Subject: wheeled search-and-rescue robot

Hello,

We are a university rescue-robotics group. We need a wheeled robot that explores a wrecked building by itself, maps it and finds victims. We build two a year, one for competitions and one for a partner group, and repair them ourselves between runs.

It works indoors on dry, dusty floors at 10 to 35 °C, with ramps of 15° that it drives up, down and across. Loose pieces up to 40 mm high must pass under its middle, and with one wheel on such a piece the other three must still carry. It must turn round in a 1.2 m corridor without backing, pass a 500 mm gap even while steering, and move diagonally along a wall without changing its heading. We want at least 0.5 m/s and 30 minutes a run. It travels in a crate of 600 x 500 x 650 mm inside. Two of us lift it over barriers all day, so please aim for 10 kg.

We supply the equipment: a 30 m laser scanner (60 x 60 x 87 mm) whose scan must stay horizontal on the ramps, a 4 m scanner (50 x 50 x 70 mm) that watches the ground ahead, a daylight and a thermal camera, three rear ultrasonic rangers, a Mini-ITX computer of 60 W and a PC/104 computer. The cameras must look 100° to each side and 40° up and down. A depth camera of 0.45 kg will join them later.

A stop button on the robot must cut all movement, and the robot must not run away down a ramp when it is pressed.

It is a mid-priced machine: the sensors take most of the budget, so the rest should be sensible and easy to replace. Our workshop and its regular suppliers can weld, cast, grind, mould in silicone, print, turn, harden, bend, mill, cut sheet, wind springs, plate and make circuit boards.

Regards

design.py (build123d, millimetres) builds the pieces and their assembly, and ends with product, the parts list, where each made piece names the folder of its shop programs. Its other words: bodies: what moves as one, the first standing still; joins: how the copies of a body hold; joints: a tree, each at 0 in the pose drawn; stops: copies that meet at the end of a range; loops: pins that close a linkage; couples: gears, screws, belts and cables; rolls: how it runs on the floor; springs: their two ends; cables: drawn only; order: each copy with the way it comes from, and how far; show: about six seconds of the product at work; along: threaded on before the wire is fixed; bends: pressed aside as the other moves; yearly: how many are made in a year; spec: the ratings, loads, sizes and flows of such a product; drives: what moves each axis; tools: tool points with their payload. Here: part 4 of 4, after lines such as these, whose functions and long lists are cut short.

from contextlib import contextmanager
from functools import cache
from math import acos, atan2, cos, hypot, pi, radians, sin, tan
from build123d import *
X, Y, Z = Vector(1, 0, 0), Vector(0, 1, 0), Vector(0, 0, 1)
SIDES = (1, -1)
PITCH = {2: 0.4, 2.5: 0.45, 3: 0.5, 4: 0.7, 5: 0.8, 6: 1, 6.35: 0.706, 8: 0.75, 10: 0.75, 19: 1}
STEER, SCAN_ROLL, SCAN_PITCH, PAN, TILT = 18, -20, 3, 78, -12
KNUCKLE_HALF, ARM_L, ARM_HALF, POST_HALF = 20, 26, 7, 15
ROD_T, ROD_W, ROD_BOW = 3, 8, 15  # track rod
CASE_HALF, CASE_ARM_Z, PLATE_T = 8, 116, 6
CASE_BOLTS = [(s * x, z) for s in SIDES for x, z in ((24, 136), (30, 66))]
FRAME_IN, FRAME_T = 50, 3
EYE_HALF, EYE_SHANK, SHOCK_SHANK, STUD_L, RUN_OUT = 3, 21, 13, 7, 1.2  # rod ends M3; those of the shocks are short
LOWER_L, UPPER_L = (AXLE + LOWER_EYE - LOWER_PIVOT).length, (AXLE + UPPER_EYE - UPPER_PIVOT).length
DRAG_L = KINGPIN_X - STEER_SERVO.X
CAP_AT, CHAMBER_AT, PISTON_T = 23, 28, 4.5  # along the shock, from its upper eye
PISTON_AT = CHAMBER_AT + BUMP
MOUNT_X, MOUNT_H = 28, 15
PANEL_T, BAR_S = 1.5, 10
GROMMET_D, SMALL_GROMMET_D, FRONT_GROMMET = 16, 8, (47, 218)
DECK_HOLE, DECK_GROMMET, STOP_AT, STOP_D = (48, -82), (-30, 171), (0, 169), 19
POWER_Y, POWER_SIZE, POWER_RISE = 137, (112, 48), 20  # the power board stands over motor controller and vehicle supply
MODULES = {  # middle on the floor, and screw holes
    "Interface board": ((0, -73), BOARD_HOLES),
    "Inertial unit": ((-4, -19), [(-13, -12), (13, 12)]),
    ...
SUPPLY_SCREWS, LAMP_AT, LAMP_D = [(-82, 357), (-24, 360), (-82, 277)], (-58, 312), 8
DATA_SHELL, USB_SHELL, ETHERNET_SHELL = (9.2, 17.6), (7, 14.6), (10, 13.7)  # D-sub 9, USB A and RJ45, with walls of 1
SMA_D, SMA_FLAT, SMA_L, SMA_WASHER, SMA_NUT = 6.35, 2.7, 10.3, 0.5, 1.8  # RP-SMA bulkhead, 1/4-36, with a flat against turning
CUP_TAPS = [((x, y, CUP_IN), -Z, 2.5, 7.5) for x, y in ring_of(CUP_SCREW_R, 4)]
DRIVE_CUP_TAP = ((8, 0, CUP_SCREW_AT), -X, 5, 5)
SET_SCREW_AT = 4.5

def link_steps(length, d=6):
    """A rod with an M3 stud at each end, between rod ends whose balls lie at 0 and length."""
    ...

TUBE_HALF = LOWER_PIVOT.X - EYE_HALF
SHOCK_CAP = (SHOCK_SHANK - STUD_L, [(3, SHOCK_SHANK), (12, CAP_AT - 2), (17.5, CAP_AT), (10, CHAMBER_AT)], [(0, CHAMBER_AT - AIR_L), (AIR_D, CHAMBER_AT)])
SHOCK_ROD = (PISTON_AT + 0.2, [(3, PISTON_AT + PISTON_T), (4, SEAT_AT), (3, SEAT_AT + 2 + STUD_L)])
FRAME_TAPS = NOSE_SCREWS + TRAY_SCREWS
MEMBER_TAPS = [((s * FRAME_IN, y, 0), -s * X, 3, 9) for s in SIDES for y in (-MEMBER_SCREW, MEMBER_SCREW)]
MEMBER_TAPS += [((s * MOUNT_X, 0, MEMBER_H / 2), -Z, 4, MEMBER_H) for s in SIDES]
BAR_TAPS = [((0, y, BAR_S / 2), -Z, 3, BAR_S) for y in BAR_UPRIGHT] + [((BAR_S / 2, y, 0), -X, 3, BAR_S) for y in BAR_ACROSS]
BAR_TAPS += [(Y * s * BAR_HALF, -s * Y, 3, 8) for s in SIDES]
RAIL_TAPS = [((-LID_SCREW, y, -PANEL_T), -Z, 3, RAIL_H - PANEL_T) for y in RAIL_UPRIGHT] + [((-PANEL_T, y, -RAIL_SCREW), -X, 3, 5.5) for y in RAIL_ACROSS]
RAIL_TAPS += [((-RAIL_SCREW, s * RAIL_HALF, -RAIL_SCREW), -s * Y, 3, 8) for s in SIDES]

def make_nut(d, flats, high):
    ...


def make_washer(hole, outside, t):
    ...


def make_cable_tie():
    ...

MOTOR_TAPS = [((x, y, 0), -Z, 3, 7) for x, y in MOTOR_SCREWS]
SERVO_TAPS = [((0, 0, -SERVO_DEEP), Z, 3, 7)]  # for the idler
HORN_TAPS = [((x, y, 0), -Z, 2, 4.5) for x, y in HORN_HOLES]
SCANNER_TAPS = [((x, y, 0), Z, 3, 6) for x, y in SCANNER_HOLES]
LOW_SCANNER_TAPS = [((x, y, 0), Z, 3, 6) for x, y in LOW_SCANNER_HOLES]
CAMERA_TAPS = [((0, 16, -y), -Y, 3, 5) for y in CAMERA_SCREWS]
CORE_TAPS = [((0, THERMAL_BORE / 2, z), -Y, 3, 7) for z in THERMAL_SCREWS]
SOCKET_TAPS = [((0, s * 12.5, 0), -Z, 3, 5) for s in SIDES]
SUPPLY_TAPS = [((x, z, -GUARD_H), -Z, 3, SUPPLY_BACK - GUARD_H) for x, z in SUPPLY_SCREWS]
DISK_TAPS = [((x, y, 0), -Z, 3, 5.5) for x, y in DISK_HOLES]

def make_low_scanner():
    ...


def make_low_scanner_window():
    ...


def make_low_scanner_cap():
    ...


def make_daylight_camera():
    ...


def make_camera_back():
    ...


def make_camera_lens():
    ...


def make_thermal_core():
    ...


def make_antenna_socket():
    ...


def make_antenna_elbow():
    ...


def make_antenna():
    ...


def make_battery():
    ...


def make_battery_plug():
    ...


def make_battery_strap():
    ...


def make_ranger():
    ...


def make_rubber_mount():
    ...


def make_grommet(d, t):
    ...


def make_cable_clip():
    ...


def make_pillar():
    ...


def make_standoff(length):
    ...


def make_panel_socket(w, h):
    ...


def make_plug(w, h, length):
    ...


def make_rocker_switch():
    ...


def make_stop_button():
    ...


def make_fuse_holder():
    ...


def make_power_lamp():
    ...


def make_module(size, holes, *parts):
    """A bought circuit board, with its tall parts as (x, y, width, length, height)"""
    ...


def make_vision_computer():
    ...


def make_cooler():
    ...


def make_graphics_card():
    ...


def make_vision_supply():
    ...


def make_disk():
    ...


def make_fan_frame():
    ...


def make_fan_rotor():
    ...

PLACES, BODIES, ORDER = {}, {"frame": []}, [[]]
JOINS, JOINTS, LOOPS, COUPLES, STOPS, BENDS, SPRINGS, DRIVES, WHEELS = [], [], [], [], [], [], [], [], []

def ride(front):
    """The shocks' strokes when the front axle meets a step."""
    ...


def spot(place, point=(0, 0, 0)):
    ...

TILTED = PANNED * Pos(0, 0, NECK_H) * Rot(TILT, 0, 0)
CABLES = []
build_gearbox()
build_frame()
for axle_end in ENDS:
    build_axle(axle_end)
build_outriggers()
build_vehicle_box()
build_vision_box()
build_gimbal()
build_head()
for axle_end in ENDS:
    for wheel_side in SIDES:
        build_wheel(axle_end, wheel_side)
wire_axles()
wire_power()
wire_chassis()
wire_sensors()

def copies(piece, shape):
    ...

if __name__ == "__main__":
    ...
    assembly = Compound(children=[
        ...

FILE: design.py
        *copies("Low scanner", make_low_scanner()),  # Low scanner
        *copies("Low scanner window", make_low_scanner_window()),  # Low scanner window
        *copies("Low scanner cap", make_low_scanner_cap()),  # Low scanner cap
        *copies("Daylight camera", make_daylight_camera()),  # Daylight camera
        *copies("Camera back", make_camera_back()),  # Camera back
        *copies("Camera lens", make_camera_lens()),  # Camera lens
        *copies("Thermal core", make_thermal_core()),  # Thermal core
        *copies("Antenna socket", make_antenna_socket()),  # Antenna socket
        *copies("Antenna washer", make_washer(6.5, 10, SMA_WASHER)),  # Antenna washer
        *copies("Antenna nut", make_nut(SMA_D, 7.9, SMA_NUT)),  # Antenna nut
        *copies("Antenna elbow", make_antenna_elbow()),  # Antenna elbow
        *copies("Antenna", make_antenna()),  # Antenna
        *copies("Battery", make_battery()),  # Battery
        *copies("Battery plug", make_battery_plug()),  # Battery plug
        *copies("Battery strap", make_battery_strap()),  # Battery strap
        *copies("Cable tie", make_cable_tie()),  # Cable tie
        *copies("Cable clip", make_cable_clip()),  # Cable clip
        *copies("Ranger", make_ranger()),  # Ranger
        *copies("Rubber mount", make_rubber_mount()),  # Rubber mount
        *copies("Grommet", make_grommet(GROMMET_D, PANEL_T)),  # Grommet
        *copies("Small grommet", make_grommet(SMALL_GROMMET_D, PANEL_T)),  # Small grommet
        *copies("Frame grommet", make_grommet(GROMMET_D, FRAME_T)),  # Frame grommet
        *copies("Standoff 8", make_standoff(8)),  # Standoff 8
        *copies("Standoff 16", make_standoff(16)),  # Standoff 16
        *copies("Pillar", make_pillar()),  # Pillar
        *copies("Data socket", make_panel_socket(*DATA_SHELL)),  # Data socket
        *copies("USB socket", make_panel_socket(*USB_SHELL)),  # USB socket
        *copies("Data plug", make_plug(*DATA_SHELL, 32)),  # Data plug
        *copies("USB plug", make_plug(*USB_SHELL, 24)),  # USB plug
        *copies("Ethernet plug", make_plug(*ETHERNET_SHELL, 20)),  # Ethernet plug
        *copies("Rocker switch", make_rocker_switch()),  # Rocker switch
        *copies("Stop button", make_stop_button()),  # Stop button
        *copies("Stop button nut", make_nut(STOP_D, 22, 3)),  # Stop button nut
        *copies("Fuse holder", make_fuse_holder()),  # Fuse holder
        *copies("Power lamp", make_power_lamp()),  # Power lamp
        *copies("Power lamp nut", make_nut(LAMP_D, 10, 2.5)),  # Power lamp nut
        *copies("Inertial unit", make_module((34, 32), MODULES["Inertial unit"][1], (0, 0, 19, 23, 23))),  # Inertial unit
        *copies("Magnetometer", make_module((24, 28), MODULES["Magnetometer"][1], (0, 0, 8, 8, 3))),  # Magnetometer
        *copies("Servo regulator", make_module((40, 32), MODULES["Servo regulator"][1], (0, 0, 24, 26, 12))),  # Servo regulator
        *copies("Navigation computer", make_module((96, 90), MODULES["Navigation computer"][1], (0, -5, 50, 46, 14), (0, 36, 70, 10, 11), (-39, 0, 16, 40, 13))),  # Navigation computer
        *copies("Motor controller", make_module((54, 42), MODULES["Motor controller"][1], (0, 0, 38, 30, 11))),  # Motor controller
        *copies("Vehicle supply", make_module((54, 42), MODULES["Vehicle supply"][1], (0, 0, 38, 30, 11))),  # Vehicle supply

        *copies("Vision computer", make_vision_computer()),  # Vision computer
        *copies("Cooler", make_cooler()),  # Cooler
        *copies("Graphics card", make_graphics_card()),  # Graphics card
        *copies("Vision supply", make_vision_supply()),  # Vision supply
        *copies("Disk", make_disk()),  # Disk
        *copies("Fan frame", make_fan_frame()),  # Fan frame
        *copies("Fan rotor", make_fan_rotor()),  # Fan rotor
    ])


def threads(holes, male):
    return [{"male": male, "d": d, "pitch": PITCH[d], "from": Vector(p), "to": Vector(p) + way * depth} for p, way, d, depth in holes]


def end_studs(start, steps):
    return [(Z * start, Z, steps[0][0], steps[0][1] - start), (Z * steps[-1][1], -Z, steps[-1][0], steps[-1][1] - steps[-2][1])]


def made(folder, material, finish, taps=(), studs=()):
    listed = threads(taps, False) + threads(studs, True)
    return {"folder": folder, "material": material, "finish": finish, **({"threads": listed} if listed else {})}


def bought(name, material, finish, grams, taps=(), studs=(), **more):
    listed = threads(taps, False) + threads(studs, True)
    return {"bought": name, "material": material, "finish": finish, "grams": grams, **({"threads": listed} if listed else {}), **more}


SHEET, BAR, STRONG_BAR, STEEL = "aluminium 5052-H32", "aluminium 6061-T6", "aluminium 7075-T6", "alloy steel 42CrMo4"  # the steel is bought tempered
GEAR_MOTOR = "planetary gear motor 36 mm, 550 can, 5:1, 24 V, 1150 rpm, 0.25 N m, 1.8 A"
STRONG_SERVO = "bus servo Dynamixel RX-28, 193:1, 12 V, 2.8 N m"
LIGHT_SERVO = "bus servo Dynamixel RX-10, 12 V, 1.2 N m"
MAIN_SCANNER = "laser scanner Hokuyo UTM-30LX, 30 m, 270 degrees, 12 V 8 W"
LOW_SCANNER = "laser scanner Hokuyo URG-04LX, 4 m, 240 degrees, 5 V 2.5 W"
DAY_CAMERA = "USB camera uEye 1024 x 768 with wide-angle lens, 5 V 1 W"
VISION_COMPUTER = "Mini-ITX computer with cooler, graphics card and radio card, 12 V 60 W"
BATTERY = "lithium polymer pack 3S 11.1 V 5000 mAh with protection, thermistor and plug"
ANTENNA = "swivel rod antenna, RP-SMA, 2.4 and 5 GHz"
FAN = "axial fan 60 x 60 x 15, 12 V, 28 m3/h"
ROD_END = "ball-joint rod end M3 for model trucks, bore 3"
SHOCK_EYE_END = "short ball end M3 for the shocks of model trucks, bore 3"

product = {
    "name": "Hector rescue robot",
    "yearly": 2,
    "pieces": {
        "Rim": made("rim", "PA12", "chrome paint"),
        "Wheel hub": made("wheel_hub", BAR, "aluminium"),
        "Encoder disc": made("encoder_disc", "stainless steel 304", "stainless steel"),
        "Encoder board": made("encoder_board", "FR4", "green plastic"),
        "Stub axle": made("stub_axle", STEEL, "steel", studs=[(Z * 63, -Z, 6, 13)]),
        "Bearing spacer": made("bearing_spacer", STRONG_BAR, "aluminium"),
        "Axle housing": made("axle_housing", "PA12", "black plastic"),
        "Axle cover": made("axle_cover", "PA12", "black plastic"),
        "Knuckle": made("knuckle", "PA12", "black plastic"),
        "Kingpin": made("kingpin", "brass C360", "brass"),
        "Pivot bush": made("pivot_bush", "brass C360", "brass"),
        "Track rod": made("track_rod", STRONG_BAR, "black anodised aluminium"),
        "Steering lever": made("steering_lever", BAR, "aluminium", [((0, -ARM_L, 0), Z, 3, ROD_T)]),
        "Steering bracket": made("steering_bracket", SHEET, "aluminium"),
        "Ring gear": made("ring_gear", STEEL, "steel"),
        "Bevel pinion": made("bevel_pinion", STEEL, "steel"),
        "Side gear": made("side_gear", STEEL, "steel"),
        "Spider gear": made("spider_gear", STEEL, "steel"),
        "Cross pin": made("cross_pin", STEEL, "steel"),
        "Differential cup": made("differential_cup", STRONG_BAR, "aluminium", CUP_TAPS),
        "Half shaft": made("half_shaft", STEEL, "steel"),
        "Joint barrel": made("joint_barrel", "phosphor bronze", "bronze"),
        "Drive cup": made("drive_cup", STEEL, "blackened steel", [DRIVE_CUP_TAP]),
        "Propeller sleeve": made("propeller_sleeve", STEEL, "blackened steel"),
        "Propeller plunger": made("propeller_plunger", STEEL, "blackened steel"),
        "Gear case": made("gear_case", "PA12", "black plastic"),
        "Bearing plate": made("bearing_plate", BAR, "aluminium"),
        "Motor plate": made("motor_plate", BAR, "aluminium", [((x, z, 0), Z, 3, PLATE_T) for x, z in CASE_BOLTS]),
        "Centre shaft": made("centre_shaft", STEEL, "steel"),
        "Spur gear": made("spur_gear", "acetal (POM)", "white plastic"),
        "Motor pinion": made("motor_pinion", STEEL, "steel", [((6, 0, SET_SCREW_AT), -X, 3, 3.5)]),
        "Frame plate": made("frame_plate", BAR, "aluminium", [((y, z, 0), Z, 3, FRAME_T) for y, z in FRAME_TAPS]),
        "Cross member": made("cross_member", BAR, "aluminium", MEMBER_TAPS),
        "Nose": made("nose", SHEET, "aluminium"),
        "Lower link": made("lower_link", STRONG_BAR, "black anodised aluminium", studs=end_studs(*link_steps(LOWER_L))),
        "Upper link": made("upper_link", STRONG_BAR, "black anodised aluminium", studs=end_studs(*link_steps(UPPER_L))),
        "Drag link": made("drag_link", STRONG_BAR, "black anodised aluminium", studs=end_studs(*link_steps(DRAG_L))),
        "Link tube": made("link_tube", STRONG_BAR, "aluminium", [(Z * s * TUBE_HALF, -s * Z, 3, 10) for s in SIDES]),
        "Link spacer": made("link_spacer", BAR, "aluminium"),
        "Shock standoff": made("shock_standoff", BAR, "aluminium"),
        "Shock cap": made("shock_cap", STRONG_BAR, "aluminium", studs=end_studs(*SHOCK_CAP[:2])),
        "Shock body": made("shock_body", BAR, "grey anodised aluminium", [(Z * CAP_AT, Z, 10, 6.5)]),
        "Shock guide": made("shock_guide", "brass C360", "brass"),
        "Shock piston": made("shock_piston", "brass C360", "brass", [(Z * PISTON_AT, Z, 3, PISTON_T - RUN_OUT)]),
        "Shock rod": made("shock_rod", "stainless steel 303", "stainless steel", studs=end_studs(*SHOCK_ROD)),
        "Spring cup": made("spring_cup", "PA12", "white plastic"),
        "Shock spring": made("shock_spring", "spring steel", "steel"),
        "Tyre foam": made("tyre_foam", "foam", "dark grey foam"),
        "Scanner shelf": made("scanner_shelf", SHEET, "aluminium"),
        "Scanner cradle": made("scanner_cradle", "PA12", "white plastic"),
        "Ranger bracket": made("ranger_bracket", SHEET, "aluminium"),
        "Left tray": made("left_tray", "PA12", "black plastic"),
        "Right tray": made("right_tray", "PA12", "black plastic"),
        "Pack pad": made("pack_pad", "foam", "dark grey foam"),
        "Corner bar": made("corner_bar", BAR, "aluminium", BAR_TAPS),
        "Corner rail": made("corner_rail", BAR, "aluminium", RAIL_TAPS),
        "Vehicle floor": made("vehicle_floor", SHEET, "aluminium"),
        "Vehicle deck": made("vehicle_deck", SHEET, "aluminium"),
        "Vehicle side": made("vehicle_side", SHEET, "aluminium"),
        "Vehicle front": made("vehicle_front", SHEET, "aluminium"),
        "Vehicle rear": made("vehicle_rear", SHEET, "aluminium"),
        "Box floor": made("box_floor", SHEET, "aluminium"),
        "Box lid": made("box_lid", SHEET, "aluminium"),
        "Box left side": made("box_left_side", SHEET, "aluminium"),
        "Box right side": made("box_right_side", SHEET, "aluminium"),
        "Box front": made("box_front", SHEET, "aluminium"),
        "Box rear": made("box_rear", SHEET, "aluminium"),
        "Supply guard": made("supply_guard", "PA12", "grey plastic"),
        "Gimbal fork": made("gimbal_fork", SHEET, "aluminium"),
        "Scanner plate": made("scanner_plate", SHEET, "aluminium"),
        "Pan disc": made("pan_disc", SHEET, "aluminium"),
        "Head pedestal": made("head_pedestal", SHEET, "aluminium"),
        "Camera carrier": made("camera_carrier", SHEET, "aluminium"),
        "Scanner saddle": made("scanner_saddle", SHEET, "aluminium"),
        "Head fork": made("head_fork", SHEET, "aluminium"),
        "Thermal tube": made("thermal_tube", BAR, "aluminium"),
        "Thermal bezel": made("thermal_bezel", BAR, "aluminium"),
        "Thermal cap": made("thermal_cap", BAR, "aluminium"),
        "Idler bush": made("idler_bush", "brass C360", "brass"),
        "Interface board": made("interface_board", "FR4", "green plastic"),
        "Power board": made("power_board", "FR4", "green plastic"),
        "Gear motor": bought(GEAR_MOTOR, "steel", "zinc steel", 337, MOTOR_TAPS),
        "Gear motor shaft": bought(GEAR_MOTOR, "steel C45", "steel", 7),
        "Strong servo": bought(STRONG_SERVO, "PA6-GF30", "black plastic", 66, SERVO_TAPS),
        "Strong servo horn": bought(STRONG_SERVO, BAR, "aluminium", 6, HORN_TAPS),
        "Light servo": bought(LIGHT_SERVO, "PA6-GF30", "black plastic", 61, SERVO_TAPS),
        "Light servo horn": bought(LIGHT_SERVO, BAR, "aluminium", 6, HORN_TAPS),
        "Rod end": bought(ROD_END, "steel", "blackened steel", 4.5, [(Z * (RUN_OUT - EYE_SHANK), Z, 3, STUD_L + 1 - RUN_OUT)]),
        "Rod end ball": bought(ROD_END, "bearing steel", "chrome", 1.5),
        "Shock end": bought(SHOCK_EYE_END, "steel", "blackened steel", 3, [(Z * (RUN_OUT - SHOCK_SHANK), Z, 3, STUD_L + 1 - RUN_OUT)]),
        "Shock end ball": bought(SHOCK_EYE_END, "bearing steel", "chrome", 1.5),
        "Bearing 688 outer": {"bought": "BEARING 688"},
        "Bearing 688 inner": {"bought": "BEARING 688"},
        "Bearing 6801 outer": {"bought": "BEARING 6801"},
        "Bearing 6801 inner": {"bought": "BEARING 6801"},
        "Shim": bought("shim ring 16 x 22 x 0.5, steel, DIN 988", "steel", "steel", 0.7),
        "Shock seal": {"bought": "ORING 4x1.5"},
        "Bump stop": bought("rubber bump stop 11 x 12 for shock rods of 4", "rubber NBR", "black rubber", 1.2),
        "Pin 10": bought("hardened dowel pin 2.5 x 10, m6, ISO 8734, 60 HRC", "bearing steel 100Cr6", "steel", 0.4),
        "Pin 16": bought("hardened dowel pin 2.5 x 16, m6, ISO 8734, 60 HRC", "bearing steel 100Cr6", "steel", 0.6),
        "Pin 20": bought("hardened dowel pin 2.5 x 20, m6, ISO 8734, 60 HRC", "bearing steel 100Cr6", "steel", 0.8),
        "Nut M2.5": {"bought": "ISO4032 M2.5"},
        "Locknut M3": {"bought": "ISO10511 M3"},
        "Wheel nut": {"bought": "ISO7040 M6"},
        "Screw M2.5x8": {"bought": "ISO7380 M2.5x8", "finish": "zinc steel"},
        "Screw M2.5x10": {"bought": "ISO7380 M2.5x10"},
        "Screw M3x6": {"bought": "ISO7380 M3x6", "finish": "zinc steel"},
        "Screw M3x8": {"bought": "ISO7380 M3x8", "finish": "zinc steel"},
        "Screw M3x10": {"bought": "ISO7380 M3x10", "finish": "zinc steel"},
        "Screw M3x12": {"bought": "ISO7380 M3x12", "finish": "zinc steel"},
        "Screw M3x16": {"bought": "ISO7380 M3x16", "finish": "zinc steel"},
        "Screw M3x20": {"bought": "ISO7380 M3x20"},
        "Screw M4x8": {"bought": "ISO7380 M4x8"},
        "Screw M4x6": {"bought": "ISO7380 M4x6", "finish": "blackened steel"},
        "Cap screw M2x6": {"bought": "ISO4762 M2x6", "finish": "zinc steel"},
        "Cap screw M3x20": {"bought": "ISO4762 M3x20"},
        "Cap screw M3x25": {"bought": "ISO4762 M3x25"},
        "Cap screw M3x30": {"bought": "ISO4762 M3x30"},
        "Cap screw M3x40": {"bought": "ISO4762 M3x40"},
        "Tapping screw 9.5": {"bought": "TAPPING 2.9x9.5"},
        "Tapping screw 13": {"bought": "TAPPING 2.9x13"},
        "Tapping screw 16": {"bought": "TAPPING 2.9x16"},
        "Tapping screw 19": {"bought": "TAPPING 2.9x19"},
        "Small tapping screw": {"bought": "TAPPING 2.2x6.5"},
        "Clinch nut": {"bought": "CLINCH M3"},
        "Cap seal": {"bought": "ORING 10x1"},
        "Countersunk screw": {"bought": "ISO10642 M3x8"},
        "Set screw": {"bought": "ISO4026 M3x4"},
        "Set screw M5": {"bought": "ISO4026 M5x5"},
        "Tyre": bought("chevron tyre 156 x 96 for 1:8 monster trucks, as on the Kyosho Twin Force", "rubber NR", "black rubber", 210),
        "Cap screw M2x8": {"bought": "ISO4762 M2x8", "finish": "zinc steel"},
        "Main scanner": bought(MAIN_SCANNER, "PC", "black plastic", 180, SCANNER_TAPS),
        "Scanner collar": bought(MAIN_SCANNER, "PC", "#e2571b plastic", 12),
        "Scanner crown": bought(MAIN_SCANNER, "PC", "black plastic", 18),
        "Low scanner": bought(LOW_SCANNER, "PC", "#a9a99f plastic", 115, LOW_SCANNER_TAPS),
        "Low scanner window": bought(LOW_SCANNER, "PC", "black plastic", 40),
        "Low scanner cap": bought(LOW_SCANNER, "PC", "#a9a99f plastic", 5),
        "Daylight camera": bought(DAY_CAMERA, BAR, "aluminium", 65, CAMERA_TAPS),
        "Camera back": bought(DAY_CAMERA, "ABS", "black plastic", 8),
        "Camera lens": bought(DAY_CAMERA, BAR, "black paint", 70),
        "Thermal core": bought("thermal camera core 160 x 120 with lens, USB, 5 V 2 W", BAR, "black paint", 110, CORE_TAPS),
        "Antenna socket": bought("RP-SMA bulkhead socket", "brass", "brass", 4, studs=[(Z * SMA_L, -Z, SMA_D, SMA_L)]),
        "Antenna washer": bought("toothed lock washer 1/4 inch", "steel", "nickel", 0.2),
        "Antenna nut": bought("panel nut 1/4-36", "brass", "brass", 0.4, [((0, 0, 0), Z, SMA_D, SMA_NUT)]),
        "Antenna elbow": bought(ANTENNA, "ABS", "black plastic", 6, [(Z * PANEL_T, Z, SMA_D, 7.1)]),
        "Antenna": bought(ANTENNA, "ABS", "black plastic", 20),
        "Battery": bought(BATTERY, "lithium polymer", "#8b8c80 plastic", 400),
        "Battery plug": bought(BATTERY, "PA6", "white plastic", 12),
        "Battery strap": bought("hook-and-loop strap 10 mm", "fabric", "black fabric", 3),
        "Cable tie": bought("cable tie 2.5 x 100, nylon", "PA6", "black plastic", 0.2),
        "Cable clip": bought("nylon P-clip for a lead of 2.5", "PA6", "white plastic", 0.3),
        "Ranger": bought("ultrasonic ranger SRF10, 5 V 0.1 W", "FR4", "#28362c plastic", 5),
        "Rubber mount": bought("rubber-bonded box mount M4, 15 x 15, stud and tapped hole", "steel", "black rubber", 9, [(Z * MOUNT_H, -Z, 4, 5.5)], [(Z * -10, Z, 4, 10)]),
        "Grommet": bought("rubber cable grommet, groove 16, bore 12", "rubber", "black rubber", 1.2),
        "Small grommet": bought("rubber cable grommet, groove 8, bore 4", "rubber", "black rubber", 0.5),
        "Frame grommet": bought("rubber cable grommet, groove 16 x 3, bore 12", "rubber", "black rubber", 1.4),
        "Standoff 8": {"bought": "STANDOFF M3x8"},
        "Standoff 16": {"bought": "STANDOFF M3x16"},
        "Pillar": bought("hexagon standoff M3 x 20, male and female", "brass", "nickel", 4.4, [(Z * POWER_RISE, -Z, 3, 7)], [(Z * -6, Z, 3, 6)]),
        "Data socket": bought("D-sub panel socket, 9 pins", "steel", "zinc steel", 8, SOCKET_TAPS),
        "USB socket": bought("USB A panel socket", "steel", "zinc steel", 6, SOCKET_TAPS),
        "Data plug": bought("D-sub plug, 9 pins, with hood", "ABS", "chrome", 16),
        "USB plug": bought("USB A plug", "PVC", "black plastic", 6),
        "Ethernet plug": bought("RJ45 plug with boot", "PVC", "grey plastic", 5),
        "Rocker switch": bought("snap-in rocker switch for a cut-out of 19.2 x 13, 24 V 16 A", "PA6", "#3a1410 plastic", 5),
        "Stop button": bought("latching mushroom stop switch, M19, one break contact, 24 V 15 A", "PA6", "red plastic", 25, studs=[(Z * -9, Z, STOP_D, 9)]),
        "Stop button nut": bought("panel nut M19 x 1", "brass", "nickel", 3, [((0, 0, 0), Z, STOP_D, 3)]),
        "Fuse holder": bought("in-line blade fuse holder with lug and leads of 2.5 mm2, fuse 25 A 32 V", "PVC", "#7d1a12 plastic", 12),
        "Power lamp": bought("panel LED with resistor in a chrome bezel M8, 5 V 0.05 W", "brass", "chrome", 3, studs=[(Z * -5.5, Z, LAMP_D, 5.5)]),
        "Power lamp nut": bought("panel nut M8 x 0.75", "brass", "nickel", 0.8, [((0, 0, 0), Z, LAMP_D, 2.5)]),
        "Inertial unit": bought("inertial unit ADIS16350 on its carrier, 5 V 0.3 W", "FR4", "dark grey plastic", 24),
        "Magnetometer": bought("three-axis magnetometer module, 5 V 0.1 W", "FR4", "green plastic", 4),
        "Servo regulator": bought("step-down regulator module, 24 V in, 12 V 8 A out", "FR4", "green plastic", 30),
        "Navigation computer": bought("PC/104 single-board computer, 5 V 10 W", "FR4", "green plastic", 150),
        "Motor controller": bought("H-bridge motor controller, 24 V 12 A", "FR4", "green plastic", 45),
        "Vehicle supply": bought("DC computer supply 120 W, 24 V in, 5 V and 12 V out", "FR4", "green plastic", 55),
        "Vision computer": bought(VISION_COMPUTER, "FR4", "green plastic", 330),
        "Cooler": bought(VISION_COMPUTER, BAR, "aluminium", 180),
        "Graphics card": bought(VISION_COMPUTER, "FR4", "dark grey plastic", 150),
        "Vision supply": bought("DC computer supply 250 W, 24 V in, ATX out", "FR4", "black plastic", 140, SUPPLY_TAPS),
        "Disk": bought("solid-state drive 2.5 inch, 5 V 2 W", BAR, "dark grey paint", 60, DISK_TAPS),
        "Fan frame": bought(FAN, "PBT-GF30", "black plastic", 24),
        "Fan rotor": bought(FAN, "PBT-GF30", "dark grey plastic", 17),
    },
    "bodies": BODIES,
    "joins": JOINS,  # threads in metal that have no locknut take thread locker
    "joints": JOINTS,
    "loops": LOOPS,
    "couples": COUPLES,
    "stops": STOPS,
    "bends": BENDS,
    "springs": SPRINGS,
    "drives": DRIVES,
    # 22.2 V, 18 A at most: two packs in series, each with a fuse of 25 A under its tray, by 2.5 mm2 to the power board, where all returns meet.
    # 22.2 V, 7 A, behind the master switch (16 A): vehicle supply (fuse 5 A); by the box's plus and minus wires and its own switch, the vision supply (fuse 10 A);
    #   and, on a resettable fuse of 0.5 A, the interface board's logic (relay lead) and, through the stop button, the coils of both relays, which its RUN output switches.
    # 22.2 V, 11 A, behind the drive relay (16 A): motor controller (fuse 7.5 A) and servo regulator (fuse 7.5 A). These branches are 1.5 mm2.
    #   The gear motor (1.8 A, 6 A peak) hangs on the brake relay, which shorts it on a stop or with no supply: it then creeps down 20 degrees at 0.1 m/s.
    # 12 V, 8 A, from the servo regulator: four RS-485 sockets of the interface board, each on a resettable fuse of 3 A, for six servos (four of 1.5 A and two of 0.8 A at stall).
    #   Front and rear servo leads reach the steering; the gimbal lead reaches roll, then pitch; the head lead reaches pan, and tilt from the same plug.
    # 5 V, 0.3 A, from the interface board, also during a stop: four four-core encoder leads, the ranger lead, inertial unit and magnetometer.
    # 5 V, 4 A, from the vehicle supply: navigation computer, and the low scanner through the right D-sub; its USB lead passes the front panel.
    # ATX, 12 V 8 A, from the vision supply: vision computer, which feeds disk, fan, lamp, both cameras (rear USB) and the main scanner (D-sub and USB, from its headers).
    # Ethernet joins the two computers. Signal, servo and sensor leads have several cores, each lead drawn as one
    "cables": CABLES,
    "order": ORDER[0],
    "rolls": {"along": [0, -1, 0], "wheels": WHEELS, "driven_by": "front left wheel"},  # all four wheels are driven
    "tools": [{"on": "Camera carrier-1", "at": spot(TILTED, Z * 40), "payload_kg": 0.45}],
    "show": [
        {"move": {"front steering": -STEER, "rear steering": STEER, "scanner roll": -SCAN_ROLL, "head pan": -PAN, "head tilt": -TILT, "drive": 0, **ride(0)}, "seconds": 1.2},
        {"move": {"drive": 4050, "scanner pitch": -20, "head pan": -PAN - 70, **ride(0)}, "seconds": 2},
        {"move": {"scanner roll": 45, "scanner pitch": 20, "head tilt": 45, **ride(-10)}, "seconds": 1.2},
        {"move": {"front steering": -STEER - 32, "rear steering": STEER - 32, "scanner roll": -SCAN_ROLL, "scanner pitch": 0, "head pan": -20, "head tilt": -10, **ride(0)}, "seconds": 1.6},
    ],
    "spec": {"grams": 10000, "volts": 22.2},
}
